Small joineries of two to five people often have room for only one large machine, yet they size panels, cut solid wood and mould edges every week.
We want to sell them a floor-standing sliding table saw combined with a spindle moulder.

1. Volume is 300 a year. Factory cost should stay under 3,500 euros each.
2. It runs from one 230 V single-phase, 16 A socket. One person works at it, with one tool at a time.
3. It takes the customers' saw blades: 315 mm diameter, 30 mm bore, two 7 mm pin holes on a 42 mm circle, marked for 5,000 rpm at most.
4. It cuts at least 90 mm deep upright, and tilts from 0 to 45 degrees.
5. Veneered board must leave with a clean lower edge.
6. It carries a panel 1,200 mm long past the blade in one stroke, and rips panels up to 1,100 mm wide.
7. A 50 kg panel may bear on the outer end of the sliding support, at either end of its travel. The machine, not bolted down, must neither tip nor bend permanently.
8. The moulder takes cutters of 30 mm bore, 100 mm diameter and 40 mm height. Speeds run from 2,000 rpm or less to 8,000 rpm or more.
9. Nothing of the moulder may stand above the table during sawing.
10. Height and tilt are set with one hand, with at most 50 N at the grip, and stay where they are set.
11. The table top stands 850 to 900 mm above the floor, to meet existing benches.
12. Mass is at most 450 kg, the limit of our delivery lift.
13. Each tool connects to a 100 mm extraction hose. The shops are dry, but full of wood dust.
14. The splitter behind the blade stays 3 to 8 mm from the teeth, and either tool stops within 10 seconds, as the safety standard asks.

## Design

**One socket, two tools**

The socket comes first. A 2.8 kW motor takes 2800 / 230 = 12.2 A before losses, so two running together would need over 24 A. One motor could serve both tools, but its belt would have to follow a saw that rises and tilts and a spindle that sinks. I give each tool its own motor, mounted on the part that rises, so belt tension does not change with height. A selector feeds one at a time.

The saw's pulleys are 95 and 60 mm: 2850 × 95 / 60 = 4,510 rpm, below the blade's limit. The moulder has two four-step pulleys sized for one belt length. The end steps give 2850 × 73.5 / 116 = 1,810 rpm and 2850 × 139 / 45 = 8,800 rpm.

**A blade that tilts in a 12 mm gap**

The blade runs between the carriage and the table insert, which are 12 mm apart. A plain hinge under the 65 mm deep table would carry the blade 65 mm sideways at the table top at 45 degrees. I therefore put the tilt axis in the table top, on the line of cut. Nothing can stand there, so the cradle's 12 mm pins run in curved slots of 140 mm radius, in two 15 mm steel trunnions under the table.

Inside the cradle a carrier slides on a 20 mm rod through an iron block 158 mm long. A fork on a second rod only stops it turning, so the two rods cannot fight each other. The arbor travels 102 mm, from blade 2 mm under the table to blade 100 mm above it. At the top, the ring of the scorer's arm is 3 mm below the table's 12 mm skin, so there is little more to gain. The splitter is bolted to the same carrier and keeps its 5 mm gap at every height.

The clean lower edge needs a small scoring blade ahead of the main one, turning the other way. Fixed to the carrier, it would sink whenever the main blade is lowered. I hang it on an arm that swings round the arbor, and a fork on the cradle holds its height. A crossed flat belt drives it at 4,510 × 62 / 33 = 8,470 rpm without a third motor.

Height and tilt use M16 screws with 2 mm pitch. Their slope, 2 / (π × 14.7) = 0.04, is well below the friction of steel on brass, so they hold themselves. Lifting 400 N takes 400 × 2 / (2π × 65) = 2 N at the grip without friction, and roughly 10 N at a fifth efficiency. Gears, guides and bearings bring that to an estimated 15 to 25 N. A knob in the front wheel also clamps the cabinet wall and locks both settings.

**Sinking the spindle**

The spindle has an 80 mm seat for cutter and spacer, and an 18 mm cap. To bring its shoulder level with the table, and its cap 7 mm below it, it needs 105 mm of stroke. It runs in a steel quill turned to 74.92 mm, in an iron housing bored 75 mm and screwed under the table. Nested rings leave a 110 mm opening round a 100 mm cutter. For sawing, the hood lifts off and a 2 mm cover closes the ring.

**Fifty kilos on the far side**

The carriage is 2 m long and travels 1,730 mm. Two ground linear rails with blocks would be a dear way to carry it. The cost limit favours aluminium extrusions with eight hardened 4 mm wires bonded in, and 20 half-inch balls between them. The wires are set on a jig, so the extrusion's own tolerance does not become play.

A panel support hung from the carriage alone would load this track badly. With 500 N at the outer roller, 708 mm beyond the near row of balls and rows 103 mm apart, the far row would be pulled up with 500 × 708 / 103 = 3.4 kN. I prop the support on a telescopic arm that swings from the cabinet. This load then puts about 600 N on the prop. At either end of travel, the 30 × 50 × 3 mm inner tube overhangs its last roller by up to 551 mm: 600 × 551 / 5,685 = 58 MPa, in steel that yields at 235. The 50 × 140 × 4 mm outer tube sees far less.

To the right, a rip fence slides on a ground 37.8 mm bar and locks with an eccentric. The bar reaches past the table, where the leg's flush plug holds the fence up.

**Iron only where it earns its mass**

The main table is grey iron, 450 × 955 mm, sand cast with 10 mm ribs and 1.5 degrees of draft, then milled. Iron extensions with the same 12 mm skin would weigh about 57 kg more than 2 mm sheet, and take my estimate from 406 to over 460 kg. So the three extensions are folded steel trays.

At 300 a year I avoid press tools. The cabinet is 3 mm sheet, lasered, folded and welded, with bend radii equal to the thickness. Carriage, rail and fences are sawn extrusions. Shafts are turned C45, ground at the bearing seats. Outrigger and arm are welded stock tube; the arm's bearing seats are bored after welding, because the heat moves them. Motors, bearings, belts, mitre gears, handwheels, knobs and switchgear are bought.

Assembly starts with the welded cabinet and the rail on its shelf. Saw and moulder are built on the bench and screwed under the table, which is lowered in as one unit. Shafts and gears follow through the openings, then the control box, balls and carriage, swing arm, outrigger and its fences, extensions, rip fence, handwheels, hood and guard.

**Against the brief**

Cost is not costed, and must be from quotes before release; the wire tracks, sheet extensions and absence of press tools serve it. The supply current is 12.2 A by rated power, and about 15 A if the motor is 80% efficient at a power factor near 1; this thin margin and the starting current are to be tested on a 16 A fuse. Blade fit is met by a 29.97 mm spigot and 6 mm pins on a 42 mm circle, and speed by 3000 × 95 / 60 = 4,750 rpm even without load. Depth is met at 100 mm, and tilt at 0 to 45 degrees. The clean lower edge is to be tested, but first the scoring blade, 3 mm like the main one, must become slightly wider.

Panel length is met with the mitre gauge and the edge shoe slid out of their slot: 1,730 mm of travel, less about 390 mm from the crosscut fence's starting place to the back of the blade, leaves about 1,340 mm. Rip width is met: the fence opens to 1,227 mm, but a board that runs back past the hose support can be only about 1,170 mm wide.

Of the 50 kg load, tipping is met by calculation. It is hardest to the rear, with 500 × 1.115 = 560 Nm, against more than 1,000 Nm from some 3,800 N of machine, its hood lifted off, acting about 280 mm inside the rear feet. Permanent bending is to be tested: I have worked out the arm's tubes, but its rollers, its pivot, its bracket and the 3 mm cabinet wall behind it must still be calculated first.

Cutter fit is met by a 29.98 mm spindle with its 80 mm seat, and so are the speeds, at 1,810 to 8,800 rpm. The sunken spindle is met, 7 mm under the table. Wheel force is estimated at 15 to 25 N for height, has yet to be worked out for tilt from the cradle's weight, and is to be tested for both; that the settings stay put is met by the self-locking screws, with a lock knob for the saw and another for the quill. Table height is met at 870 mm. Mass, estimated at 406 kg, is to be weighed. Both 100 mm outlets are there: met. Dust is not answered yet: the ball tracks need wipers, and the motors a stated protection class. The splitter gap is met at 5 mm. The brake is rated to stop a motor in 5 seconds; the stop, and the brake's heat in an unvented box, are to be tested.

Some weak spots remain. At 45 degrees the depth falls to 70.7 mm. A full 1,250 mm board is too wide to rip, and the hose support costs some of the width that the fence allows. Laid flat, the rip profile would hang 11 mm above the table, so it serves upright only. The crossed belt will wear early, which stays open until a running test gives its life and a change interval. The mitre gauge has no detent at square, the spindle height has no scale, and the moulder fences' rams have no flats for a spanner.

design.py (build123d, millimetres) builds the pieces and their assembly, and ends with product, the parts list, where each made piece names the folder of its shop programs. Its other words: bodies: what moves as one, the first standing still; joins: how the copies of a body hold; joints: a tree, each at 0 in the pose drawn; stops: copies that meet at the end of a range; loops: pins that close a linkage; couples: gears, screws, belts and cables; followers: pushed along until they touch; springs: their two ends; cables: drawn only; order: each copy with the way it comes from, and how far; show: about six seconds of the product at work; along: threaded on before the wire is fixed; carries: the load of its use; yearly: how many are made in a year; spec: the ratings, loads, sizes and flows of such a product. Part 1 of 5:

FILE: design.py
"""Sliding table saw with spindle moulder."""
from functools import cache
from math import acos, asin, atan2, cos, degrees, hypot, radians, sin, sqrt

from build123d import *


# Cabinet
CAB_W, CAB_D, CAB_H, WALL = 700, 850, 785, 3
SHELF_Z, SHELF_T, SHELF_W, FOOT_H, FOOT_X = 720, 5, 40, 92, (128, 602)
PANEL_X, PANEL_Z, PANEL_T, BOX_D = 560, 580, 2, 150
START_AT, SELECTOR_AT, STOP_AT = (-50, 53), (52, 51), (8, -8)
LAMPS = [(-28 + 25 * k, -62) for k in range(4)]
PANEL_SCREWS = [(i * 102, j * 126) for i in (-1, 1) for j in (-1, 1)]
BOX_SCREWS = [(i * 88, j * 113) for i in (-1, 1) for j in (-1, 1)]
UNITS_AT, UNIT_SCREW, BOX_GLAND_AT = [(-50, -65), (40, -65), (-58, 65), (0, 65)], 20, (60, 60)  # contactor, transformer, fuses and brake
UNIT_SIZES = [(45, 75, 86), (75, 65, 85), (54, 70, 60), (45, 75, 100)]
PEG, SIDE_STOP, SIDE_PLUG, SIDE_PLATE = (68, 513), (600, 460), (745, 650), (520, 630)
SIDE_PLATE_SCREWS = [(i * 36, j * 27) for i in (-1, 1) for j in (-1, 1)]
DOOR_Y, DOOR_Z, DOOR_SWITCH = 640, 450, (445, 300)
DOOR_SCREWS = [(i * 167, j * 207) for i in (-1, 1) for j in (-1, 1)]
OUTLET, BRANCH, DUCT_D, MAIN_SWITCH, GLAND = (480, 190), 30, 80, (620, 700), (620, 620)
EARTH, PANEL_EARTH, COVER_PEG, COVER_HOLE = (560, 620), (65, -10), (120, 540), 40

# Tables; heights below TABLE_Z count from the table top
TABLE_Z, TABLE_X, TABLE_Y, TABLE_H, SKIN, DRAFT = 870, (250, 700), (-120, 835), 65, 12, 1.5
TABLE_STUDS = [(480, 32), (640, 32), (290, 825), (665, 825)]
INSERT_X, INSERT_T, INSERT_SCREWS = (236, 268), 5, [(259, y) for y in (-60, 130, 420, 770)]
RING_D, RING_T, OPENING_D = 200, 8, 150
EXT_W, EXT_H, EXT_T, INNER_END, OUTER_END, REAR_D = 370, 50, 2, 740, 690, 420
SIDE_BOLTS, REAR_BOLTS, BOLT_Z = (-50, 220, 620), (320, 430, 630), -30
EXT_END = TABLE_X[1] + 2 * EXT_W
LEG_Y, LEG_BOLTS, LEG_SPLIT, LEG_SCREW = 320, (-17, -37), 385, 415
STRUT_X, STRUT_Z = 400, 520
SUPPORT_AT, SUPPORT_H, SUPPORT_REACH, SUPPORT_BEND, HOSE_D = (EXT_END - 20, OUTER_END - 25), 262, 40, 9, 32

# Rip fence; x counts from its face
RIP_X, RIP_Y, RIP_W, RIP_SLOT = 885, (-175, 610), 43, 28
BAR_D, BAR_Y, BAR_Z, BAR_X, BAR_MOUNTS = 37.8, -153, -34, (290, 1240, 1655), (330, 620, 850, 1180)
BAR_STOPS, BAR_KEY = (BAR_X[2] - 12, BAR_X[0] + 7), 1560
HEAD_W, HEAD_Y, HEAD_H, TAIL_Y, WINDOW_W, BAR_GAP, BAR_BORE = 138, (-186, -127), 65, 100, 44, 16, 37.9
CAM_D, CAM_THROW, CAM_LEAD = 46, 3, 40
CAM_X, CAM_Z = RIP_W + HEAD_W / 2, BAR_Z + BAR_D / 2 + CAM_D / 2
CAM_PIN = (CAM_THROW * sin(radians(CAM_LEAD)), CAM_THROW * cos(radians(CAM_LEAD)))
LOCK_ROD, PULL_SCREWS, LEVER_RISE, LEVER_SEAT = (74, -10), (-50, 30), 35, (17.8, 0, 15)
LEVER_WAY = (cos(radians(LEVER_RISE)), 0, sin(radians(LEVER_RISE)))
PROFILE_LEAD, PULL_T = 35, 10  # the profile is tight while its eccentric is still so many degrees short of dead centre
ECCENTRIC_AT = (CAM_THROW * cos(radians(PROFILE_LEAD)), CAM_THROW * sin(radians(PROFILE_LEAD)))

# Carriage
TRACK_Y, CARRIAGE_X, RAIL_X, RAIL_Z = (-575, 1425), (-45, 224), (-14, 84), (-86, -32)
TOP_SLOTS, SIDE_SLOT, LIP = (-28, 105), -28, 3.5
BALL_D, BALL_Z, BALL_X, VEE, RACE_D = 12.7, -44, (-16.5, 86.5), 9.8, 4
RACE_AT = (BALL_D + RACE_D) / 2 / sqrt(2)
RACES = [(x + side * RACE_AT, BALL_Z + s * RACE_AT) for x, side in zip(BALL_X * 2, (1, -1, -1, 1)) for s in (-1, 1)]
CAGE_Y, STROKE = (-30, 875), (-690, 1040)  # run right back, the carriage uncovers the chip case for a change of blade
BALLS_Y = [y for k in range(5) for y in (CAGE_Y[0] + 25 + 40 * k, CAGE_Y[1] - 25 - 40 * k)]
RAIL_STUDS = [(x, y) for x in (14, 56) for y in (24, CAB_D - 24)]
RAIL_STOPS = (CAGE_Y[0] + STROKE[0] / 2 - 10, CAGE_Y[1] + STROKE[1] / 2 + 10)
CARRIAGE_STOPS, STOP_Z = (CAGE_Y[0] - STROKE[1] / 2 - 3, CAGE_Y[1] - STROKE[0] / 2 + 3), -57
CARRIAGE_PORTS, RAIL_PORTS = [(-26, -17), (103, -25)], [(1, -40), (69, -40)]
HANDLE_Y, PARK_Y, PARK_Z, SHOE_Y, SHOE_HOLES = -545, -480, -68, 880, (-8, 22)

# Outrigger, crosscut fence and swing arm
RIG_X, RIG_Y, RIG_W, RIG_H, RIG_CLAMPS = (-690, CARRIAGE_X[0]), (430, 925), 40, 50, (600, 820)
ROLLER_X, ROLLER_Z, ROD_AT = -725, -24.2, (-610, 677)
CROSS_AT, CROSS_ANGLE, CROSS_X, CROSS_H, CROSS_CLAMP = (-137, 774), 50, (-878, 342), 58, 140
CROSS_SWING, CROSS_POST, FLIP_X, FLIP_T, FLIP_PIVOT, FLIP_OPEN = (-45, CROSS_ANGLE), 327, -550, 8, (38, 15), 275.5
INDEX_AT, INDEX_SCREWS, INDEX_H = (-530, CROSS_AT[1] + 24), (-23, 23), 25  # the pin that the fence's back meets at 90 degrees
PIVOT, ARM_Z, ARM_X, ARM_OFFSET, SLEEVE_Z = (-80, 856), 338, (-25, 500), -47.5, (-113, 74)
ARM_ROLLERS = [(353, 42.05), (353, -42.6), (466, -42.05), (466, 42.6)]  # the first of each pair bears the load
COVER_SCREWS, ROLLER_END, ROLLER_SEAT, SLEEVE_SEAT = (ARM_X[0] + 6, ARM_X[1] - 6), 20.5, 12.5, (34.98, 11)
BRACKET_Z, BRACKET_BOLTS = (172, 424), [(y, z) for y in (785, 825) for z in (215, 380)]
ARM_REACH = sqrt((ROD_AT[0] - PIVOT[0]) ** 2 + (ROD_AT[1] - PIVOT[1]) ** 2 - ARM_OFFSET ** 2)
ARM_ANGLE = degrees(atan2(ROD_AT[1] - PIVOT[1], ROD_AT[0] - PIVOT[0]) - atan2(ARM_OFFSET, ARM_REACH))

# Mitre gauge and clamp; from the gauge's pivot and from the post
MITRE_Y, MITRE_R, MITRE_ARC, MITRE_FACE, MITRE_SLOT = -470, 95, 70, 30, 35
MITRE_X, MITRE_SCREWS, MITRE_PORTS, POST_AT = (-345, 87), (-87, 45), [(46.5, 27), (46.5, 43)], (-53.5, 5)
CLAMP_Z, CLAMP_REACH, CLAMP_PIN, CLAMP_THROW, CLAMP_DROP, CLAMP_GRIP, CLAMP_FORK, POST_L = 140, 165, 59, 2, 32, 25, 21, 145

# Saw unit; from the tilt axis, which lies in the table top on the line of cut
BLADE_X, BLADE_Y, ARBOR_Z, LIFT, TILT = 232, 308, -97.5, (-62, 40), 45
CRADLE_Y, CRADLE_T, CRADLE_TOP, CRADLE_LUGS = (40, 510), 10, -82, (-342, -222)
TRUNNION_R, TRUNNION_T, PIN_ANGLES, TRUNNION_SCREWS = 140, 15, (-42, -68), (140, 190)
TRUNNION_Y = (CRADLE_Y[0] - 0.2 - TRUNNION_T / 2, CRADLE_Y[1] + CRADLE_T + 0.2 + TRUNNION_T / 2)
GUIDE_X, GUIDE_Y, GEAR_Y, GEAR_Z, APEX, GEAR_BOLT, GEAR_PIN, THRUST_T = 126, (145, 415), 98, -260, 48, 28, 28.5, 4
SLEEVE_L, HEIGHT_WHEEL, HUB_L, HUB_PIN, BEARING_L = 36.7, GEAR_Y + 37, 30, 6, 20
POINTER_R, POINTER_ANGLE, POINTER_L, POINTER_TIP, POINTER_BEND, POINTER_THREAD = 285, -55, 54, 22, 5, 16
TILT_NUT, TILT_Y, TILT_BALL = (62, -210), 26, -7
TILT_SCREW_END = -BLADE_X - TILT_NUT[0] - 25
CARRIER_X, CARRIER_T, BLOCK_Z, NUT_Z, SLIDE_FORK_Z = 52, 12, (-182.5, -24.5), -35, -39
FACE_X = CARRIER_X + CARRIER_T
BLOCK_SCREWS, SAW_MOTOR, BLADE_FACE, SPIGOT_END, FLANGE_BACK = (-45, -160), (-45, -125), 1.1, -2.5, -10
KNIFE_Y, KNIFE_BOLTS, KNIFE_SET, GUARD_PIVOT, GUARD_PORT, GUARD_NOSE = 184, (-10, 20), 30, (103, 182), -110, -342
SAW_PULLEYS, SCORER_PULLEYS, FLAT_BELT_X = (60, 95), (62, 33), 18.5
DRIVE_PINS, MOTOR_GAP = [(0, s * 21) for s in (-1, 1)], 4
HOUSING_PCD, MOTOR_PCD, MOTOR_KEYWAY, HUB_SCREW, LEAD, GEAR_PLAY = 63, 115, 8.15, 15.5, 2, 0.25

# Scorer; its arm swings round the arbor, and a fork on the cradle keeps it at its height however the blade is raised
SCORER_ARM, SCORER_Z, SCORER_SET, SCORER_KEY = 211, -48, (-4, 2), 7
SCORER_ANGLE = degrees(asin((SCORER_Z - ARBOR_Z) / SCORER_ARM))
JOURNAL_D, JOURNAL_L, SCORER_D, SCORER_X, SCORER_BEARINGS = 74, 28, 44, (26, 98), (26, 56)
SIDE_X, SIDE_SCREWS = FACE_X + JOURNAL_L / 2, (-5, 5)
FORK_X, FORK_Y, FORK_Z, FORK_DEPTH, FORK_POST, FORK_SCREW = (104, 144), (56, 136), (-60, -35), 14, (128, 100), (128, 66)
KEY_HOLES = [FORK_SCREW, (SIDE_X, BLADE_Y - SCORER_ARM)]

# Chip case
CASE_X, CASE_Y, CASE_Z, CASE_T, CHUTE_T = (-20.5, 11), (CRADLE_Y[0], CRADLE_Y[1] + CRADLE_T), (-326, -8), 2, 1.5
CASE_EAVES, CASE_KNEE, CHUTE_TOP, CASE_SCREWS = (CASE_X[0], -34), (CASE_X[0], -297.5), -140, [(y, -150) for y in (70, 200, 430)]
CASE_BOLTS, STUB_AT, STUB_L = [(28, -175), (28, -280)], (460, -264), 80

# Moulder; from the spindle's axis at the table top
SPINDLE_X, SPINDLE_Y, SHOULDER_Z, RISE = 384, 640, -10, (-95, 10)
TOOL_SEAT, CAP_H, CAP_FLATS, CAP_PINS, REBATE_D = 80, 18, 36, [(0, s * 10) for s in (-1, 1)], 118
QUILL_D, QUILL_PLAY, QUILL_Z, HOUSING_END, FLANGE_D, FLANGE_PCD, FOOT_PCD = 75, 0.08, (-372, -22), -253, 205, 180, 94
RISE_FLOAT = 3  # each way, of the rise shaft in its wall bearing, whose set screw is tightened last
SCREW_AT, TORQUE_ROD, MOTOR_X, STEP_H, STEP_IN_USE = (-95, 50), (-85, -12), 195, 18, 2
STEPS = [(73.5, 116), (97.5, 93.5), (126.5, 61), (139, 45)]  # motor and spindle, all for one length of belt: 1800, 3000, 5900 and 8800 rpm
PULLEY_Z, MOTOR_Z, RISE_Z, PAD_L = QUILL_Z[0] - 20, QUILL_Z[0] - CARRIER_T, HOUSING_END + APEX, 8
MOTOR_BASE_T, BASE_PIVOT, BASE_LEVER, CARRIER_END, JACK_X, JACK_Z, PULLEY_SEAT = 8, 100, -102, 25, (49, 65), 7, 51
SENSOR_X, SENSOR_Y, SENSOR_SCREWS = 75, -64, [(x, -82) for x in (-8, 8)]
STEPS_Z = [PULLEY_Z - STEP_H * (k + 0.5) for k in range(len(STEPS))]

# Hood and feeder; from the spindle's axis
HOOD_X, HOOD_W, HOOD_H, BASE_T, WING_Y, HOOD_LEVER = (-20, 150), 110, 132, 6, 200, (75, 155)
HOOD_HOLES = [(SPINDLE_X + HOOD_LEVER[0], SPINDLE_Y + s * HOOD_LEVER[1]) for s in (-1, 1)]
FENCE_X, FENCE_GAP, FENCE_L, RAM_Y, RAM_Z, BLOCK_X = (-45, -23), 55, 420, 230, 65, (63, 153)
RAM_L = BLOCK_X[1] - 40 - FENCE_X[1]
FEED_Z, FEED_POST, FEED_KNOBS, YOKE_X, JOINT_X = 212, (20, 110), (38, 85), -115, -77
FEED_SCREWS = [(x, y) for x in (35, 95) for y in (-30, 30)]
YOKE_RODS, JOINT_ROD, PRESSER_Z, WHEEL_Z, LEAF_L, LEAF_Z, LEAF_T, BOW_T = (-75, 75), -40, 34, 45, 60, 19, 1.5, 0.8

UP, DOWN, LEFT, RIGHT, FRONT, BACK = (0, 0, 1), (0, 0, -1), (-1, 0, 0), (1, 0, 0), (0, -1, 0), (0, 1, 0)
PITCH = {4: 0.7, 5: 0.8, 6: 1, 8: 1.25, 10: 1.5, 12: 1.75, 16: 2, 20: 2.5}
ROD_D = 19.95  # ground, to slide in a reamed hole of 20
CUT = Mode.SUBTRACT


# ---- Sketch shapes ----

def polar(r, angle, x=0, y=0):
    return x + r * cos(radians(angle)), y + r * sin(radians(angle))


def bolt_circle(d, x=0, y=0, start=45):
    return [polar(d / 2, start + 90 * k, x, y) for k in range(4)]


def poly(*points, r=0):
    """A polygon; a third number, or r, rounds a corner."""
    face = Face(Wire.make_polygon([p[:2] for p in points]))
    for p in points:
        if radius := p[2] if len(p) > 2 else r:
            face = face.fillet_2d(radius, [face.vertices().sort_by_distance(p[:2])[0]])
    return face if face.normal_at().Z > 0 else -face


def rect(x0, x1, y0, y1, r=0):
    return poly((x0, y0), (x1, y0), (x1, y1), (x0, y1), r=r)


def disc(d, x=0, y=0):
    return Face(Wire.make_circle(d / 2, Plane((x, y, 0))))


def band(a, b, da, db):
    """Two discs and what lies between them."""
    way, spread = degrees(atan2(b[1] - a[1], b[0] - a[0])), degrees(acos((da - db) / 2 / hypot(b[0] - a[0], b[1] - a[1])))
    p = [polar(da / 2, way + t, *a) for t in (spread, 180, -spread)] + [polar(db / 2, way + t, *b) for t in (-spread, 0, spread)]
    return Face(Wire([Edge.make_three_point_arc(*p[:3]), Edge.make_line(p[2], p[3]), Edge.make_three_point_arc(*p[3:]), Edge.make_line(p[5], p[0])]))


def slot(w, a, b):
    return band(a, b, w, w)


def arc_slot(w, r, start, end, x=0, y=0):
    sides = [[polar(radius, t, x, y) for t in (start, (start + end) / 2, end)] for radius in (r + w / 2, r - w / 2)]
    ends = [[sides[0][k], polar(w / 2, t + turn, *polar(r, t, x, y)), sides[1][k]] for k, t, turn in ((0, start, -90), (2, end, 90))]
    return Face(Wire([Edge.make_three_point_arc(*p) for p in sides + ends]))


def t_slot(x, y, facing):
    """For M8 T-nuts; its mouth lies at x, y and opens toward the angle."""
    half = [(1, 5), (-LIP, 5), (-LIP, 8.15), (-11, 8.15)]
    return Location((x, y, 0), facing) * poly(*half, *[(a, -b) for a, b in reversed(half)])


def ball_tracks():
    """The grooves for the two rows of balls, and the seats in which the hardened wires are bedded in epoxy, on a jig that leaves the balls no play."""
    return [poly((x - VEE, BALL_Z), (x, BALL_Z - VEE), (x + VEE, BALL_Z), (x, BALL_Z + VEE)) for x in BALL_X] + [disc(RACE_D + 0.4, *q) for q in RACES]


# ---- Features; those that a machine follows directly are listed in FEATURES ----

FEATURES = []


class M(float):
    """A diameter with a metric coarse thread."""


class H7(float):
    """A reamed diameter."""


class Ground(float):
    """A diameter that is ground: a seat for a bearing or a tool."""


class Ribbed(float):
    """A pulley's seat for a PK ribbed belt of four ribs."""


def prism(axis, start, end, outline, *cutouts, mode=Mode.ADD):
    """A sketch, less its cutouts, extruded along an axis; it is drawn in the two other coordinates."""
    plane, way = {"X": (Plane.YZ.offset(start), RIGHT), "Y": (Plane.XZ.offset(-start), BACK), "Z": (Plane.XY.offset(start), UP)}[axis]
    with BuildSketch(plane) as sketch:
        add(outline)
        if cutouts:
            add(cutouts, mode=CUT)
    extrude(sketch.sketch, end - start, dir=way, mode=mode)
    return sketch.sketch_local


def stock(kind, axis, start, end, outline, *cutouts, **section):
    """A sawn length of bar, tube or extrusion."""
    FEATURES.append(dict(feature="saw", axis=axis, start=start, end=end, sketch=prism(axis, start, end, outline, *cutouts), section=dict(type=kind, **section)))


def box_tube(axis, start, end, a0, a1, b0, b1, wall):
    r = 1.5 * wall
    stock("box", axis, start, end, rect(a0, a1, b0, b1, r), rect(a0 + wall, a1 - wall, b0 + wall, b1 - wall, r - wall), wall=wall, r=r)


def round_tube(d, wall, length):
    stock("tube", "Z", 0, length, disc(d), disc(d - 2 * wall), d=d, wall=wall)


def folded(axis, start, end, t, *path, r=None):
    """Sheet of thickness t, lying to the left of the path, with inside radius r at its bends."""
    r, points = r or t, [Vector(p) for p in path]
    normals = [Vector(UP).cross(b - a).normalized() for a, b in zip(points, points[1:])]
    near, far = [], []
    for p, m, n in zip(points, normals[:1] + normals, normals + normals[-1:]):
        q, turn = p + (m + n) * (t / (1 + m.dot(n))), round(m.cross(n).Z, 6)
        near.append((p.X, p.Y, turn and r + t * (turn > 0)))
        far.append((q.X, q.Y, turn and r + t * (turn < 0)))
    prism(axis, start, end, poly(*near, *reversed(far)))


def hole(d, way, depth, *places, blind=False, sink=0):
    """Drilled holes, entering at the places. Under a blind thread the tap drill goes three pitches further."""
    pitch = PITCH[d] if isinstance(d, M) else 0
    mouth = [(sink / 2, 0), (d / 2, (sink - d) / 2)] if sink else [(d / 2, 0)]
    pilot = [((d - pitch) / 2, depth), ((d - pitch) / 2, depth + 3 * pitch)] if pitch and blind else []
    side = [*mouth, (d / 2, depth), *pilot]
    drill = Solid.revolve(Plane.XZ * poly((0, 0), *side, (0, side[-1][1])), 360, Axis.Z)
    add([Plane(place, z_dir=way) * drill for place in places], mode=CUT)
    FEATURES.extend(dict(feature="hole", d=d, at=place, way=way, depth=depth, blind=blind, sink=sink) for place in places)


def contour(z, steps, side):
    """Radii and heights of steps (diameter, end) or (diameter, end, diameter there); side is 1 outside and -1 in a bore."""
    points = []
    for k, (d, end, *taper) in enumerate(steps):
        before, after = (steps[k - 1][2:] or steps[k - 1])[0] if k else None, steps[k + 1][0] if k + 1 < len(steps) else None
        ends = []
        for other, at, inward in ((before, z, 1), (after, end, -1)):
            r = (taper[0] if taper and inward < 0 else d) / 2
            pitch = PITCH[d] if isinstance(d, M) else 0
            edge = 0.7 * pitch or 0.5
            if not taper and (other is None or side * (d - other) > 2 * edge + 0.5) and end - z > 2.8:
                ends.append([(r - side * edge, at), (r, at + inward * edge)])  # chamfer
            elif pitch and other and other > d:
                ends.append([(r - edge, at), (r - edge, at + inward * 2 * pitch), (r, at + inward * 2 * pitch)])  # thread relief
            else:
                ends.append([(r, at)])
        ribs = [(d / 2 - deep, (z + end) / 2 + 3.56 * (n - 1.5) + half) for n in range(4) for deep, half in ((0, -1.49), (3, -0.4), (3, 0.4), (0, 1.49))]
        points += ends[0] + ribs * isinstance(d, Ribbed) + ends[1][::-1]
        z = end
    return [p for p, q in zip(points, [None] + points) if p != q]


def turned(z, *steps, bore=()):
    """A turned body along z, from z through the steps; the bore's steps start there too."""
    outside = contour(z, steps, 1)
    inside = contour(z, bore, -1) or [(0, z), (0, steps[-1][1])]
    revolve(Plane.XZ * poly(*outside, *reversed(inside)), Axis.Z)
    FEATURES.append(dict(feature="turn", start=z, steps=steps, bore=bore, outside=outside, inside=inside))


def keyway(w, to, start, end):
    prism("Z", start, end, rect(0, to, -w / 2, w / 2), mode=CUT)
    FEATURES.append(dict(feature="broach", w=w, to=to, start=start, end=end))


def keyseat(start, end):
    """For a DIN 6885 key 6 x 6 in a 20 mm shaft."""
    prism("X", 6.5, 11, slot(6, (0, start + 3), (0, end - 3)), mode=CUT)
    FEATURES.append(dict(feature="keyseat", w=6, floor=6.5, start=start, end=end))


def ticks(axis, start, end, marks):
    """Engraved lines, each from a point to a point."""
    prism(axis, start, end, [Face(Wire.make_polygon([Vector(p) + Vector(UP).cross(Vector(b) - Vector(a)).normalized() * s for p, s in ((a, -0.1), (b, -0.1), (b, 0.1), (a, 0.1))])) for a, b in marks], mode=CUT)
    FEATURES.append(dict(feature="ticks", marks=marks))


def drafted(outline, z, depth, mode=Mode.ADD):
    """A cast or moulded body or pocket that narrows from its outline at z."""
    return extrude(Pos(0, 0, z) * outline, abs(depth), dir=UP if depth > 0 else DOWN, taper=DRAFT, mode=mode)


def at(x=0, y=0, z=0, way=UP, spin=0):
    """A place whose z points the given way."""
    return Location(Plane((x, y, z), x_dir=BACK if way[0] else RIGHT, z_dir=way)) * Rot(0, 0, spin)


# ---- Cabinet ----

def wall_outline(y):
    """The step for the shelf, the upstand that shuts the gap under the carriage, and the arch between the feet of the wall at y."""
    prism("Y", 0, CAB_D, rect(0, 100, SHELF_Z - SHELF_T, CAB_H), mode=CUT)
    prism("Y", y, y + WALL, poly((58, SHELF_Z + 0.5), (246, SHELF_Z + 0.5), (246, 859), (152, 859), (113, 820), (113, 806), (88, 806), (88, 780), (58, 780)))
    prism("Y", y, y + WALL, rect(*FOOT_X, 0, FOOT_H), mode=CUT)


def bearing_holes(x, y):
    """For a flange bearing's shaft and its two clinch nuts."""
    return [disc(24, x, y), disc(8.7, x, y - 24), disc(8.7, x, y + 24)]

def make_front_shell():
    shaft = degrees(atan2(GEAR_Z, GUIDE_X))
    with BuildPart() as p:
        folded("Z", 0, CAB_H, WALL, (0, CAB_D), (0, 0), (CAB_W, 0))
        wall_outline(0)
        prism("Y", 0, WALL, [arc_slot(26, hypot(GUIDE_X, GEAR_Z), shaft - TILT, POINTER_ANGLE - 1, BLADE_X, TABLE_Z), rect(PANEL_X - 96, PANEL_X + 96, PANEL_Z - 121, PANEL_Z + 121, 3),
                             slot(6, (46, 40), (46, 50)), slot(6, (660, 40), (660, 50)), disc(8, 643, 30), disc(8, 677, 30)], mode=CUT)
        prism("X", 0, WALL, [disc(22.5, *SIDE_STOP), rect(SIDE_PLUG[0] - 17, SIDE_PLUG[0] + 17, SIDE_PLUG[1] - 17, SIDE_PLUG[1] + 17), *[disc(9, *q) for q in BRACKET_BOLTS],
                             *bearing_holes(*TILT_SHAFT), *bearing_holes(*LOCK_SHAFT), Pos(SIDE_PLATE) * rect(-25, 25, -25, 25, 5)], mode=CUT)
        hole(5.5, BACK, WALL, *[(PANEL_X + x, 0, PANEL_Z + z) for x, z in PANEL_SCREWS])
        hole(M(6), BACK, WALL, (PEG[0], 0, PEG[1]))
        hole(M(4), RIGHT, WALL, *[(0, SIDE_PLATE[0] + y, SIDE_PLATE[1] + z) for y, z in SIDE_PLATE_SCREWS])
    return p.part


def make_rear_shell():
    with BuildPart() as p:
        folded("Z", 0, CAB_H, WALL, (CAB_W, WALL), (CAB_W, CAB_D), (WALL, CAB_D))
        wall_outline(CAB_D - WALL)
        prism("Y", CAB_D - WALL, CAB_D, [disc(DUCT_D - 4, *OUTLET), disc(22.5, *MAIN_SWITCH), disc(16.5, *GLAND), disc(9, STRUT_X, STRUT_Z), *bearing_holes(*RISE_SHAFT)], mode=CUT)
        prism("X", CAB_W - WALL, CAB_W, [rect(DOOR_Y - 158, DOOR_Y + 158, DOOR_Z - 198, DOOR_Z + 198, 10), *[disc(4.5, DOOR_SWITCH[0], DOOR_SWITCH[1] + z) for z in (-9, 9)]], mode=CUT)
        hole(5.5, LEFT, WALL, *[(CAB_W, DOOR_Y + y, DOOR_Z + z) for y, z in DOOR_SCREWS])
        hole(M(6), FRONT, WALL, *[(x, CAB_D, z) for x, z in (EARTH, COVER_PEG)])
    return p.part


def make_shelf():
    with BuildPart() as p:
        prism("Z", 0, SHELF_T, poly((0, 0, 6), (100, 0), (100, 34), (SHELF_W, 34, 5), (SHELF_W, CAB_D - 115), (100, CAB_D - 55), (100, CAB_D), (0, CAB_D)),
              rect(10, SHELF_W - 8, 50, 135, 3), *[disc(11, *q) for q in RAIL_STUDS])
    return p.part


def make_inner_guard():  # keeps hands from the blade under the rail
    with BuildPart() as p:
        prism("X", 0, WALL, rect(40, CAB_D - 40, 0, 60))
    return p.part


def make_floor():
    with BuildPart() as p:
        prism("Z", 0, WALL, rect(WALL, CAB_W - WALL, WALL, CAB_D - WALL, 4))
    return p.part


def make_foot_plate():
    with BuildPart() as p:
        prism("X", -WALL / 2, WALL / 2, rect(0, 80, 0, FOOT_H))
    return p.part


def make_front_lug(reach=TABLE_STUDS[0][1] - WALL):
    with BuildPart() as p:
        prism("Z", -8, 0, poly((-25, -reach), (25, -reach), (25, 18, 8), (-25, 18, 8)), disc(11))
    return p.part


def make_rear_lug():
    return make_front_lug(CAB_D - WALL - TABLE_STUDS[-1][1])


def make_dust_outlet():  # takes a 100 mm extraction hose
    with BuildPart() as p:
        round_tube(100, 2, 60)
    return p.part


def make_main_outlet():  # takes a 100 mm extraction hose, which also draws on the guard's
    with BuildPart() as p:
        round_tube(100, 2, 110)
        hole(30, LEFT, 6, (50, 0, BRANCH))
    return p.part


def make_hose_stub():  # takes a 30 mm hose
    with BuildPart() as p:
        round_tube(30, 2, 50)
    return p.part


def make_duct_stub():  # takes the 80 mm hose from the chip case
    with BuildPart() as p:
        round_tube(DUCT_D, 2, 50)
    return p.part


def make_door():
    with BuildPart() as p:
        prism("Z", 0, PANEL_T, rect(-177, 177, -217, 217, 8), *[disc(5.5, *q) for q in DOOR_SCREWS],
              *[slot(6, (x - 30, y), (x + 30, y)) for x in (-90, 0, 90) for y in range(-160, 81, 40)])
    return p.part


def make_side_plate():  # covers an inspection opening, but for a sight slot
    with BuildPart() as p:
        prism("Z", 0, PANEL_T, rect(-45, 45, -35, 35, 3), slot(8, (0, -20), (0, 20)), *[disc(4.5, *q) for q in SIDE_PLATE_SCREWS])
    return p.part


def make_stop_plate():
    with BuildPart() as p:
        prism("Z", 0, PANEL_T, rect(-45, 45, -32, 32, 3), disc(22.5))
    return p.part


def make_control_panel():
    with BuildPart() as p:
        prism("Z", 0, PANEL_T, rect(-113, 113, -137, 137, 8), *[disc(5.5, *q) for q in PANEL_SCREWS], *[disc(4.5, *q) for q in BOX_SCREWS],
              *[disc(22.5, *q) for q in (START_AT, SELECTOR_AT, STOP_AT)], *[disc(8.5, *q) for q in LAMPS])
    return p.part


def make_push_stick():
    with BuildPart() as p:
        prism("Z", 0, 10, poly((10, 30, 20), (50, -60, 80), (12, -262, 200), (22, -345, 80), (2, -404, 14), (-22, -396, 10), (-33, -360), (-44, -366), (-38, -270, 200), (5, -72, 50), (-28, 18, 20)),
              disc(16, 0, -5), disc(10, 19, -109), disc(10, 10, -152), disc(10, 1, -195), disc(10, -14, -291), disc(14, -10, -322), disc(22, -7, -354))
    return p.part


def make_tilt_scale():
    r = POINTER_R - POINTER_TIP
    with BuildPart() as p:
        prism("Z", 0, 1, arc_slot(12, r - 2, POINTER_ANGLE - TILT - 1, POINTER_ANGLE + 1))
        ticks("Z", 0.7, 1, [(polar(r + 3, POINTER_ANGLE - a), polar(r - (2 if a % 5 else 6), POINTER_ANGLE - a)) for a in range(TILT + 1)])
    return p.part


# ---- Tables ----

def table_pockets():
    """The hollows between the ribs."""
    pockets = [(x0, x1, -110, 22) for x0, x1 in ((230, 385), (395, 540), (550, 690))] + [(230, 385, 42, 518), (230, 474, 740, 815)]
    pockets += [(x0, x1, y0, y1) for x0, x1 in ((395, 540), (550, 690)) for y0, y1 in ((42, 275), (285, 518))] + [(484, 580, 538, 815), (590, 690, 538, 815)]
    with BuildPart() as p:
        for pocket in pockets:
            drafted(rect(*pocket, 8), -TABLE_H - 5, TABLE_H + 5 - SKIN)
        drafted(rect(SPINDLE_X - 80, SPINDLE_X + 80, SPINDLE_Y - 80, SPINDLE_Y + 80, 20), -TABLE_H - 5, TABLE_H + 5 - 2 * SKIN)
        fillet([e for level in p.edges().group_by(Axis.Z)[-2:] for e in level if e.bounding_box().size.Z < 0.01 and e.center().Z > -TABLE_H], 4)
    return p.part


BAR_SEATS = [slot(20, (x - 10, TABLE_Y[0] + 19), (x + 10, TABLE_Y[0] + 19)) for x in BAR_MOUNTS[:2]]


def make_table():
    pockets = table_pockets()
    with BuildPart() as p:
        prism("Z", -TABLE_H, 0, rect(*TABLE_X, *TABLE_Y), disc(OPENING_D, SPINDLE_X, SPINDLE_Y))
        add(pockets, mode=CUT)
        prism("Z", -RING_T, 0, disc(RING_D, SPINDLE_X, SPINDLE_Y), mode=CUT)
        prism("Z", -INSERT_T, 0, rect(*INSERT_X, *TABLE_Y), mode=CUT)
        prism("Z", -TABLE_H, -20, BAR_SEATS, mode=CUT)
        hole(M(10), UP, 20, *[(*q, -TABLE_H) for q in TABLE_STUDS], blind=True)
        hole(M(8), UP, 18, *[(BLADE_X + x, y, -TABLE_H) for x in TRUNNION_SCREWS for y in TRUNNION_Y], *[(*q, -TABLE_H) for q in bolt_circle(FLANGE_PCD, SPINDLE_X, SPINDLE_Y, 0)], blind=True)
        hole(M(5), DOWN, SKIN - INSERT_T, *[(*q, -INSERT_T) for q in INSERT_SCREWS])
        hole(M(8), DOWN, SKIN, *[(*q, 0) for q in HOOD_HOLES])
        hole(14, DOWN, SKIN, *[(BLADE_X + x, y, 0) for x, y in KEY_HOLES])  # for the keys that set the scorer
        hole(M(8), LEFT, 12, *[(TABLE_X[1], y, BOLT_Z) for y in SIDE_BOLTS])
        hole(M(8), FRONT, 22, *[(x, TABLE_Y[1], BOLT_Z) for x in REAR_BOLTS])
        hole(9, BACK, 9, *[(x, TABLE_Y[0], BAR_Z) for x in BAR_MOUNTS[:2]])
    return p.part


def make_table_insert():
    with BuildPart() as p:
        stock("rect", "Y", *TABLE_Y, rect(*INSERT_X, -INSERT_T, 0))
        hole(5.5, DOWN, INSERT_T, *[(*q, 0) for q in INSERT_SCREWS], sink=11.2)
    return p.part


def make_outer_ring():
    with BuildPart() as p:
        turned(-RING_T, (RING_D - 0.2, 0), bore=[(140, -RING_T / 2), (OPENING_D, 0)])
    return p.part


def make_inner_ring():
    with BuildPart() as p:
        turned(-RING_T / 2, (OPENING_D - 0.2, 0), bore=[(110, -2), (REBATE_D, 0)])
    return p.part


def make_ring_cover():  # shuts the inner ring over the sunken spindle, for sawing
    with BuildPart() as p:
        prism("Z", 0, 2, disc(REBATE_D - 0.4), disc(14, 0, -COVER_HOLE))
    return p.part


def tray(w, d):
    """A table of sheet with four flanges."""
    corner = 2 * EXT_T + 1
    folded("Y", corner, d - corner, EXT_T, (w, -EXT_H), (w, 0), (0, 0), (0, -EXT_H))
    folded("X", corner, w - corner, EXT_T, (d, -EXT_H), (d, 0), (0, 0), (0, -EXT_H))


def side_extension(x, end, bolts):
    tray(EXT_W, end - TABLE_Y[0])
    prism("X", 0, bolts, [disc(9, y - TABLE_Y[0], BOLT_Z) for y in SIDE_BOLTS], mode=CUT)
    prism("Y", 0, EXT_T, [disc(9, m - x, BAR_Z) for m in BAR_MOUNTS if x < m < x + EXT_W], mode=CUT)


def make_inner_extension():
    with BuildPart() as p:
        side_extension(TABLE_X[1], INNER_END, EXT_W)
    return p.part


def make_outer_extension():
    with BuildPart() as p:
        side_extension(EXT_END - EXT_W, OUTER_END, EXT_T)
        prism("X", EXT_W - EXT_T, EXT_W, [disc(9, LEG_Y - TABLE_Y[0], z) for z in LEG_BOLTS], mode=CUT)
        prism("Z", -EXT_T, 0, disc(6.6, SUPPORT_AT[0] - EXT_END + EXT_W, SUPPORT_AT[1] - TABLE_Y[0]), mode=CUT)
    return p.part


def make_rear_extension():
    with BuildPart() as p:
        tray(TABLE_X[1] - TABLE_X[0], REAR_D)
        prism("Y", 0, EXT_T, [disc(9, x - TABLE_X[0], BOLT_Z) for x in REAR_BOLTS], mode=CUT)
        prism("Y", REAR_D - EXT_T, REAR_D, disc(9, STRUT_X - TABLE_X[0], BOLT_Z), mode=CUT)
    return p.part


def make_strut():
    run, rise = TABLE_Y[1] + REAR_D - EXT_T - CAB_D, TABLE_Z + BOLT_Z - STRUT_Z
    with BuildPart() as p:
        folded("X", -20, 20, 5, (5, -15), (5, 30), (run, rise - 35), (run, rise + 15), r=6)
        prism("Y", 0, 5, disc(9), mode=CUT)
        prism("Y", run - 5, run, disc(9, 0, rise), mode=CUT)
    return p.part


def make_upper_leg():  # its plug lies flush with the table, and carries the rip fence in the widest cuts
    with BuildPart() as p:
        box_tube("Z", LEG_SPLIT, TABLE_Z - 3, -20, 20, -20, 20, 3)
        hole(9, LEFT, 40, *[(20, 0, TABLE_Z + z) for z in LEG_BOLTS])
        hole(8.2, BACK, 40, (0, -20, LEG_SCREW))
    return p.part


def make_lower_leg():
    with BuildPart() as p:
        box_tube("Z", 30, LEG_SPLIT + 100, -16.5, 16.5, -16.5, 16.5, 2)
        hole(8.2, BACK, 33, (0, -16.5, LEG_SCREW))
    return p.part


def make_hose_support():
    loop = HOSE_D / 2 + 4
    with BuildPart() as p:
        with BuildLine(Plane.XZ) as path:
            FilletPolyline((0, -15), (0, SUPPORT_H), (-SUPPORT_REACH, SUPPORT_H), (-SUPPORT_REACH, SUPPORT_H - 25), radius=SUPPORT_BEND)
            hook = CenterArc((-SUPPORT_REACH - loop, SUPPORT_H - 25), loop, 0, -180)
            Line(hook @ 1, hook @ 1 + (0, 15))
        sweep(Pos(0, 0, -15) * disc(6), path.line)
    return p.part


# ---- Rip fence ----

def make_fence_bar():  # ground from 38 x 7 tube
    with BuildPart() as p:
        stock("tube", "Z", 0, BAR_X[1] - BAR_X[0], disc(BAR_D), disc(24), d=38, wall=7)
        hole(H7(25), DOWN, 50, (0, 0, BAR_X[1] - BAR_X[0]), blind=True)
        hole(M(8), LEFT, 8, *[(BAR_D / 2, 0, x - BAR_X[0]) for x in BAR_MOUNTS])
        hole(M(6), BACK, 7, *[(0, -BAR_D / 2, x - BAR_X[0]) for x in (BAR_X[1] - 20, BAR_STOPS[1])])
    return p.part


def make_bar_extension():
    length = BAR_X[2] - BAR_X[1]
    with BuildPart() as p:
        turned(-45, (24.97, 0), (BAR_D, length - 6), (BAR_D, length, BAR_D - 12))
        hole(M(6), BACK, 10, (0, -BAR_D / 2, BAR_STOPS[0] - BAR_X[1]), blind=True)
        hole(M(8), LEFT, 12, (BAR_D / 2, 0, BAR_KEY - BAR_X[1]), blind=True)
    return p.part


def make_bar_key():  # runs in the carrier's gap, and holds the fence up beyond the table's end
    return make_fence_post(BAR_GAP - 0.1, 14)


def make_bar_spacer():
    with BuildPart() as p:
        round_tube(14, 2.5, TABLE_Y[0] - BAR_Y - BAR_D / 2)
    return p.part


def make_rip_scale():
    with BuildPart() as p:
        prism("Z", 0, 1, rect(BAR_X[0] - BLADE_X, TABLE_X[1] + EXT_W - BLADE_X - 10, -22, -5))
        ticks("Z", 0.7, 1, [((x, -6), (x, -11 if x % 50 else -17)) for x in range(70, 830, 10)])
    return p.part


def rip_casting(stock=0):
    """The carrier as cast, with stock on the face that takes the fence and under the tail."""
    x0, x1 = RIP_W - 3.5 - stock, RIP_W + HEAD_W
    drafted(poly((x0, HEAD_Y[0], 3), (x1, HEAD_Y[0], 6), (x1, HEAD_Y[1], 6), (x0, HEAD_Y[1], 3)), HEAD_H, -2 * HEAD_H - 2)
    drafted(poly((x0, HEAD_Y[1] - 20), (x1, HEAD_Y[1] - 20), (x1, HEAD_Y[1] + 10), (RIP_W + 70, TAIL_Y, 10), (x0, TAIL_Y, 3)), HEAD_H, 0.3 - stock - HEAD_H)
    prism("X", 0, x1, rect(HEAD_Y[0], BAR_Y, -HEAD_H - 2, BAR_Z), disc(2 * (BAR_Y - HEAD_Y[0]) - 5, BAR_Y, BAR_Z), mode=CUT)
    drafted(poly((RIP_W + 9, HEAD_Y[1] + 14), (x1 - 12, HEAD_Y[1] + 14), (RIP_W + 62, TAIL_Y - 10), (RIP_W + 9, TAIL_Y - 10), r=8), -5, HEAD_H + 5 - SKIN, mode=CUT)


RIP_WINDOW = rect(CAM_X - WINDOW_W / 2, CAM_X + WINDOW_W / 2, -22, 38, 6.5)


def make_rip_carrier():
    with BuildPart() as p:
        rip_casting()
        split(bisect_by=Plane.YZ.offset(RIP_W))
        prism("X", RIP_W, RIP_W + HEAD_W, [disc(BAR_BORE, BAR_Y, BAR_Z), rect(BAR_Y, HEAD_Y[1], BAR_Z - BAR_GAP / 2, BAR_Z + BAR_GAP / 2)], mode=CUT)
        prism("Y", HEAD_Y[0], HEAD_Y[1], RIP_WINDOW, mode=CUT)
        hole(H7(10), RIGHT, 112, (RIP_W, BAR_Y + CAM_PIN[0], CAM_Z + CAM_PIN[1]), blind=True)
        hole(H7(16), DOWN, SKIN, (*LOCK_ROD, HEAD_H))
        hole(6.6, RIGHT, 11, *[(RIP_W, y, RIP_SLOT) for y in PULL_SCREWS])
    return p.part


def make_rip_cam():
    half = WINDOW_W / 2 - 0.2
    with BuildPart() as p:
        turned(-half, (CAM_D, half))
        hole(10.2, DOWN, 2 * half, (*CAM_PIN, half))
        hole(M(12), RIGHT, 13, (-CAM_D / 2, 0, 0), blind=True)
    return p.part


def make_lock_lever(length=110):
    with BuildPart() as p:
        turned(-12, (M(12), 0), (15, 3), (11, length - 68), (14, length - 15, 22), (22, length - 3), (22, length, 16))
    return p.part


def make_profile_lever():
    return make_lock_lever(90)


def make_lock_rod():
    with BuildPart() as p:
        turned(-45, (15.95, 0), (52, 3), (52, 24, 23))
        hole(M(12), tuple(-Vector(LEVER_WAY)), 13, LEVER_SEAT, blind=True)
        hole(H7(5), BACK, 16, (0, -8, -SKIN - 24.2))
    return p.part


def make_lock_eccentric():
    x, y = ECCENTRIC_AT
    with BuildPart() as p:
        turned(-32, (36, 0))
        hole(H7(16), DOWN, 32, (-x, -y, 0))
        hole(H7(5), BACK, 36, (-x, -18, -24))
    return p.part


def make_pull_bar():  # the lock nuts behind it set where the eccentric bites
    with BuildPart() as p:
        stock("rect", "Y", PULL_SCREWS[0] - 10, PULL_SCREWS[1] + 10, rect(0, PULL_T, -10, 10))
        hole(6.6, RIGHT, PULL_T, *[(0, y, 0) for y in PULL_SCREWS])
    return p.part


def make_clamp_strip():
    with BuildPart() as p:
        stock("rect", "Y", PULL_SCREWS[0] - 25, PULL_SCREWS[1] + 25, rect(-6, 0, -8, 8))
        hole(6.6, RIGHT, 6, *[(-6, y, 0) for y in PULL_SCREWS], sink=13.4)
    return p.part


def make_rip_fence():
    with BuildPart() as p:
        stock("polygon", "Y", *RIP_Y, poly((0, 0.3), (RIP_W, 0.3), (RIP_W, 46), (5, 46), (5, 80), (0, 80)),
              t_slot(RIP_W, RIP_SLOT, 0), t_slot(17, 0.3, -90), rect(4, 28, 15, 42, 2), rect(30, 39, 4, 15, 2))
    return p.part


# ---- Carriage ----

def make_rail():
    with BuildPart() as p:
        stock("polygon", "Y", *TRACK_Y, rect(*RAIL_X, *RAIL_Z), *ball_tracks(), *[disc(3.3, *q) for q in RAIL_PORTS],
              poly((-7, -75), (31, -75), (31, -40), (7, -40), (-7, -57), r=2), poly((77, -75), (39, -75), (39, -40), (63, -40), (77, -57), r=2))
        hole(M(10), UP, 11, *[(*q, RAIL_Z[0]) for q in RAIL_STUDS])
        hole(M(6), DOWN, 8, *[(20, y, RAIL_Z[1]) for y in RAIL_STOPS])
        hole(8.2, RIGHT, 7, (RAIL_X[0], PARK_Y, PARK_Z))
    return p.part

def make_carriage():
    x0, x1 = CARRIAGE_X
    left, right = BALL_X[0] - 2.5, BALL_X[1] + 2.5
    with BuildPart() as p:
        stock("polygon", "Y", *TRACK_Y, poly((x0, 0), (x1, 0), (x1, -1.5), (x1 - 4.5, -6), (150, -6), (108, -48), (108, -58), (right, -58), (right, -22), (left, -22), (left, -80), (x0, -80)),
              *ball_tracks(), *[t_slot(x, 0, 90) for x in TOP_SLOTS], t_slot(x0, SIDE_SLOT, 180), *[disc(3.3, *q) for q in CARRIAGE_PORTS],
              *[rect(x, x + 32, -17, -5, 2) for x in (-13, 23, 59)], rect(-39, -25, -76, -62, 2), poly((120, -6), (141, -6), (111, -36), (111, -17), (120, -17)))
        hole(M(6), RIGHT, left - x0, *[(x0, y, STOP_Z) for y in CARRIAGE_STOPS], sink=13.4)
        hole(M(12), RIGHT, left - x0, (x0, PARK_Y, PARK_Z))
    return p.part


def make_ball_cage():
    x0, x1 = BALL_X[0] - 1, BALL_X[1] + 1
    with BuildPart() as p:
        folded("Y", *CAGE_Y, 2, (x1, -60), (x1, -26), (x0, -26), (x0, -60))
        prism("X", x0, x1, [disc(13, y, BALL_Z) for y in BALLS_Y], mode=CUT)
    return p.part


def make_carriage_cap():
    with BuildPart() as p:
        prism("Y", -1, 1, poly((-45, -12), (-17, -12), (-17, -1), (148, -1), (148, -8), (108, -48), (108, -58), (88, -58), (88, -23), (-18, -23), (-18, -80), (-45, -80)),
              rect(TOP_SLOTS[1] - 10, TOP_SLOTS[1] + 10, -12, 0), *[disc(4.5, *q) for q in CARRIAGE_PORTS])
    return p.part


def make_rail_cap():
    with BuildPart() as p:
        prism("Y", -1, 1, rect(*RAIL_X, *RAIL_Z, 2), rect(8, 62, RAIL_Z[0], RAIL_Z[0] + 6), *[disc(4.5, *q) for q in RAIL_PORTS])
    return p.part


def make_t_nut(length=25, holes=(0,)):
    with BuildPart() as p:
        stock("rect", "X", holes[0] - length / 2, holes[-1] + length / 2, rect(-8, 8, -LIP - 6, -LIP))
        hole(M(8), DOWN, 6, *[(x, 0, -LIP) for x in holes])
    return p.part


def make_handle():
    with BuildPart() as p:
        turned(-10, (M(8), 0), (22, 120), (22, 124, 14))
    return p.part


def make_edge_shoe():
    with BuildPart() as p:
        folded("X", -80, 80, 3, (35, 3), (-30, 3), (-30 + polar(112, 115)[0], 3 + polar(112, 115)[1]))
        prism("Z", 0, 3, [disc(9, 0, y) for y in SHOE_HOLES], mode=CUT)
    return p.part


def make_shoe_nut():
    return make_t_nut(25, SHOE_HOLES)


# ---- Outrigger and crosscut fence ----

def make_long_tube():
    with BuildPart() as p:
        box_tube("X", *RIG_X, 0, RIG_W, -RIG_H, 0, 2)
    return p.part


def cross_tube():
    box_tube("Y", RIG_Y[0] + RIG_W, RIG_Y[1] - RIG_W, -RIG_W, 0, -RIG_H, 0, 2)


def make_outer_tube():
    with BuildPart() as p:
        cross_tube()
    return p.part


def make_inner_tube():
    with BuildPart() as p:
        cross_tube()
        hole(9, LEFT, RIG_W, *[(0, y, SIDE_SLOT) for y in RIG_CLAMPS])
    return p.part


def make_quadrant():
    x0, x1 = RIG_X[0] + RIG_W - CROSS_AT[0], RIG_X[1] - RIG_W - CROSS_AT[0]
    y0, y1 = RIG_Y[0] + RIG_W - CROSS_AT[1], RIG_Y[1] - RIG_W - CROSS_AT[1]
    angles, x, y = range(CROSS_SWING[0], CROSS_SWING[1] + 1, 5), INDEX_AT[0] - CROSS_AT[0], INDEX_AT[1] - CROSS_AT[1]
    with BuildPart() as p:
        prism("Z", -6, 0, poly((x0, y0), (-163, y0), (-163, -225), (x1, 31), (x1, y1), (x0, y1)), arc_slot(8.4, CROSS_CLAMP, *[180 + a for a in CROSS_SWING]))
        hole(H7(14), DOWN, 6, (0, 0, 0))
        hole(16, DOWN, 6, (x, y, 0))
        hole(6.6, DOWN, 6, *[(x + s, y, 0) for s in INDEX_SCREWS], sink=13.4)
        ticks("Z", -0.3, 0, [[polar(-r, a, *polar(20, a + 90)) for r in (125, 115 if a % 15 else 105)] for a in angles])  # read at the fence's back
    return p.part


def make_index_block():  # its wide holes let it be set until the fence cuts square
    with BuildPart() as p:
        stock("rect", "X", INDEX_SCREWS[0] - 12, INDEX_SCREWS[1] + 12, rect(-12.5, 12.5, 0, INDEX_H))
        hole(M(12), UP, INDEX_H, (0, 0, 0))
        hole(7.5, UP, INDEX_H, *[(x, 0, 0) for x in INDEX_SCREWS])
    return p.part


def make_roller_plate():
    with BuildPart() as p:
        prism("Z", -6, 0, poly((ROLLER_X - 35, RIG_Y[0] - 10, 8), (RIG_X[0] + 20, RIG_Y[0] - 10), (ROD_AT[0] + 35, RIG_Y[0] + 50, 20), (ROD_AT[0] + 35, RIG_Y[1] - 50, 20),
                              (RIG_X[0] + 20, RIG_Y[1] + 10), (ROLLER_X - 35, RIG_Y[1] + 10, 8)), disc(16.5, *ROD_AT))
    return p.part


def make_roller_bracket():
    with BuildPart() as p:
        prism("Z", 0, 6, poly((-26, -RIG_H - ROLLER_Z), (26, -RIG_H - ROLLER_Z), (20, 18, 14), (-20, 18, 14)))
        hole(8.2, DOWN, 6, (0, 0, 6))
    return p.part


ROLLER_L = RIG_Y[1] - RIG_Y[0] - 13


def make_panel_roller():
    with BuildPart() as p:
        stock("round", "Z", 0, ROLLER_L, disc(48), d=48)
        hole(M(6), UP, 14, (0, 0, 0), blind=True)
        hole(M(6), DOWN, 14, (0, 0, ROLLER_L), blind=True)
    return p.part


def make_support_rod():
    top = TABLE_Z - RIG_H - 6 - ARM_Z
    with BuildPart() as p:
        turned(-68, (M(16), 60), (20, top), (M(16), top + 25))
    return p.part


def make_crosscut_fence():
    with BuildPart() as p:
        stock("polygon", "X", *CROSS_X, rect(-20, 20, 0, CROSS_H), t_slot(0, 0, -90), t_slot(0, CROSS_H, 90), t_slot(20, CROSS_H / 2, 0), rect(-17, 6, 14, CROSS_H - 14, 2),
              *[rect(y, y + 5, z, z + 8) for y in (-17, 12) for z in (3, CROSS_H - 11)])
        ticks("Z", CROSS_H - 0.3, CROSS_H, [((x, -19), (x, -14 if x % 100 else -9)) for x in range(-800, 300, 10)])
    return p.part


def make_fence_post(d=20, length=180):
    with BuildPart() as p:
        turned(-10, (M(8), 0), (d, length))
    return p.part


def make_fence_pivot():
    return make_fence_post(13.95, 30)


def make_stop_base():
    with BuildPart() as p:
        stock("rect", "Y", -15, 50, rect(0, 40, 0, 25))
        hole(9, DOWN, 25, (20, 0, 25))
        hole(M(6), RIGHT, 14, (0, *FLIP_PIVOT), blind=True)
    return p.part


def make_flip_stop():  # faced to its thickness, so that it swings freely on its shoulder screw
    y, z = FLIP_PIVOT
    with BuildPart() as p:
        prism("X", -FLIP_T, 0, poly((y + 12, z - 12, 5), (y + 12, z + 12, 5), (-36, z + 12, 8), (-36, 4 - CROSS_H, 2), (-21, 4 - CROSS_H, 2), (-21, 0), (10, 0), (13, z - 12)))
        hole(8.2, RIGHT, FLIP_T, (-FLIP_T, y, z))
    return p.part


# ---- Swing arm ----

def make_arm_bracket():
    z0, z1 = BRACKET_Z
    with BuildPart() as p:
        folded("Y", CAB_D - 80, PIVOT[1] + 24, 8, (PIVOT[0] - 24, z0), (0, z0), (0, z1), (PIVOT[0] - 24, z1), r=10)
        prism("Z", z0, z1, poly((0, CAB_D - 80), (0, CAB_D), (-30, CAB_D), (PIVOT[0] + 5, PIVOT[1] + 24, 10), (PIVOT[0] - 24, PIVOT[1] + 24, 18), (PIVOT[0] - 24, PIVOT[1] - 15, 18), (-30, CAB_D - 80)), mode=Mode.INTERSECT)
        prism("Z", z0, z1, disc(9, *PIVOT), mode=CUT)
        prism("X", -8, 0, [disc(9, *q) for q in BRACKET_BOLTS], mode=CUT)
    return p.part


def make_arm_tube():
    with BuildPart() as p:
        box_tube("X", *ARM_X, -25, 25, -70, 70, 4)
        for side in (-1, 1):
            hole(6.6, (0, -side, 0), 4, *[(x, 25 * side, z) for x, z in ARM_ROLLERS], sink=13.4)
        hole(M(4), BACK, 4, *[(x, -25, 0) for x in COVER_SCREWS])
    return p.part


COVER_PLATE = rect(-25, 25, -70, 70, 6)


def make_arm_cover():
    with BuildPart() as p:
        extrude(rect(-21.04, 21.04, -66.04, 66.04, 2), 12, dir=DOWN, taper=0.5)
        drafted(rect(-19, 19, -64, 64, 1), -12, 12, mode=CUT)
        prism("Z", 0, 3, COVER_PLATE, rect(-16.5, 16.5, -27, 27, 3))
        hole(4.2, RIGHT, 3, (-21.1, 0, -6))
    return p.part


def make_arm_sleeve():  # its seats for two bearings 6202 are bored after welding
    (z0, z1), (d, depth) = SLEEVE_Z, SLEEVE_SEAT
    with BuildPart() as p:
        turned(z0, (45, z1), bore=[(d, z0 + depth), (29, z1 - depth), (d, z1)])
    return p.part


def make_pivot_shaft():
    top = BRACKET_Z[1] - 8 - ARM_Z
    with BuildPart() as p:
        turned(BRACKET_Z[0] + 24 - ARM_Z, (15, SLEEVE_Z[0] - 5), (20, SLEEVE_Z[0]), (Ground(15.01), top))
        hole(M(8), DOWN, 16, (0, 0, top), blind=True)
    return p.part


def make_pivot_collar():
    with BuildPart() as p:
        turned(0, (36, 38))
        hole(18, DOWN, 24, (0, 0, 38), blind=True)
        hole(M(8), UP, 14, (0, 0, 0))
        for x, y in bolt_circle(2, start=0):
            hole(M(6), (-x, -y, 0), 10, (18 * x, 18 * y, 28))
    return p.part


def make_arm_roller():  # takes two bearings 6000-2RS
    with BuildPart() as p:
        turned(-ROLLER_END, (42, -15.5), (34, 15.5), (42, ROLLER_END), bore=[(25.99, -ROLLER_SEAT), (22, ROLLER_SEAT), (25.99, ROLLER_END)])
    return p.part


def make_arm_axle():
    with BuildPart() as p:
        turned(-21, (9.99, -ROLLER_SEAT), (14, ROLLER_SEAT), (9.99, 21))
        for side in (-1, 1):
            hole(M(6), (0, 0, -side), 14, (0, 0, 21 * side), blind=True)
    return p.part


def make_arm_extension():
    with BuildPart() as p:
        box_tube("X", -674, 28, -15, 15, -25, 25, 3)
        hole(16.2, DOWN, 50, (0, 0, 25))
    return p.part
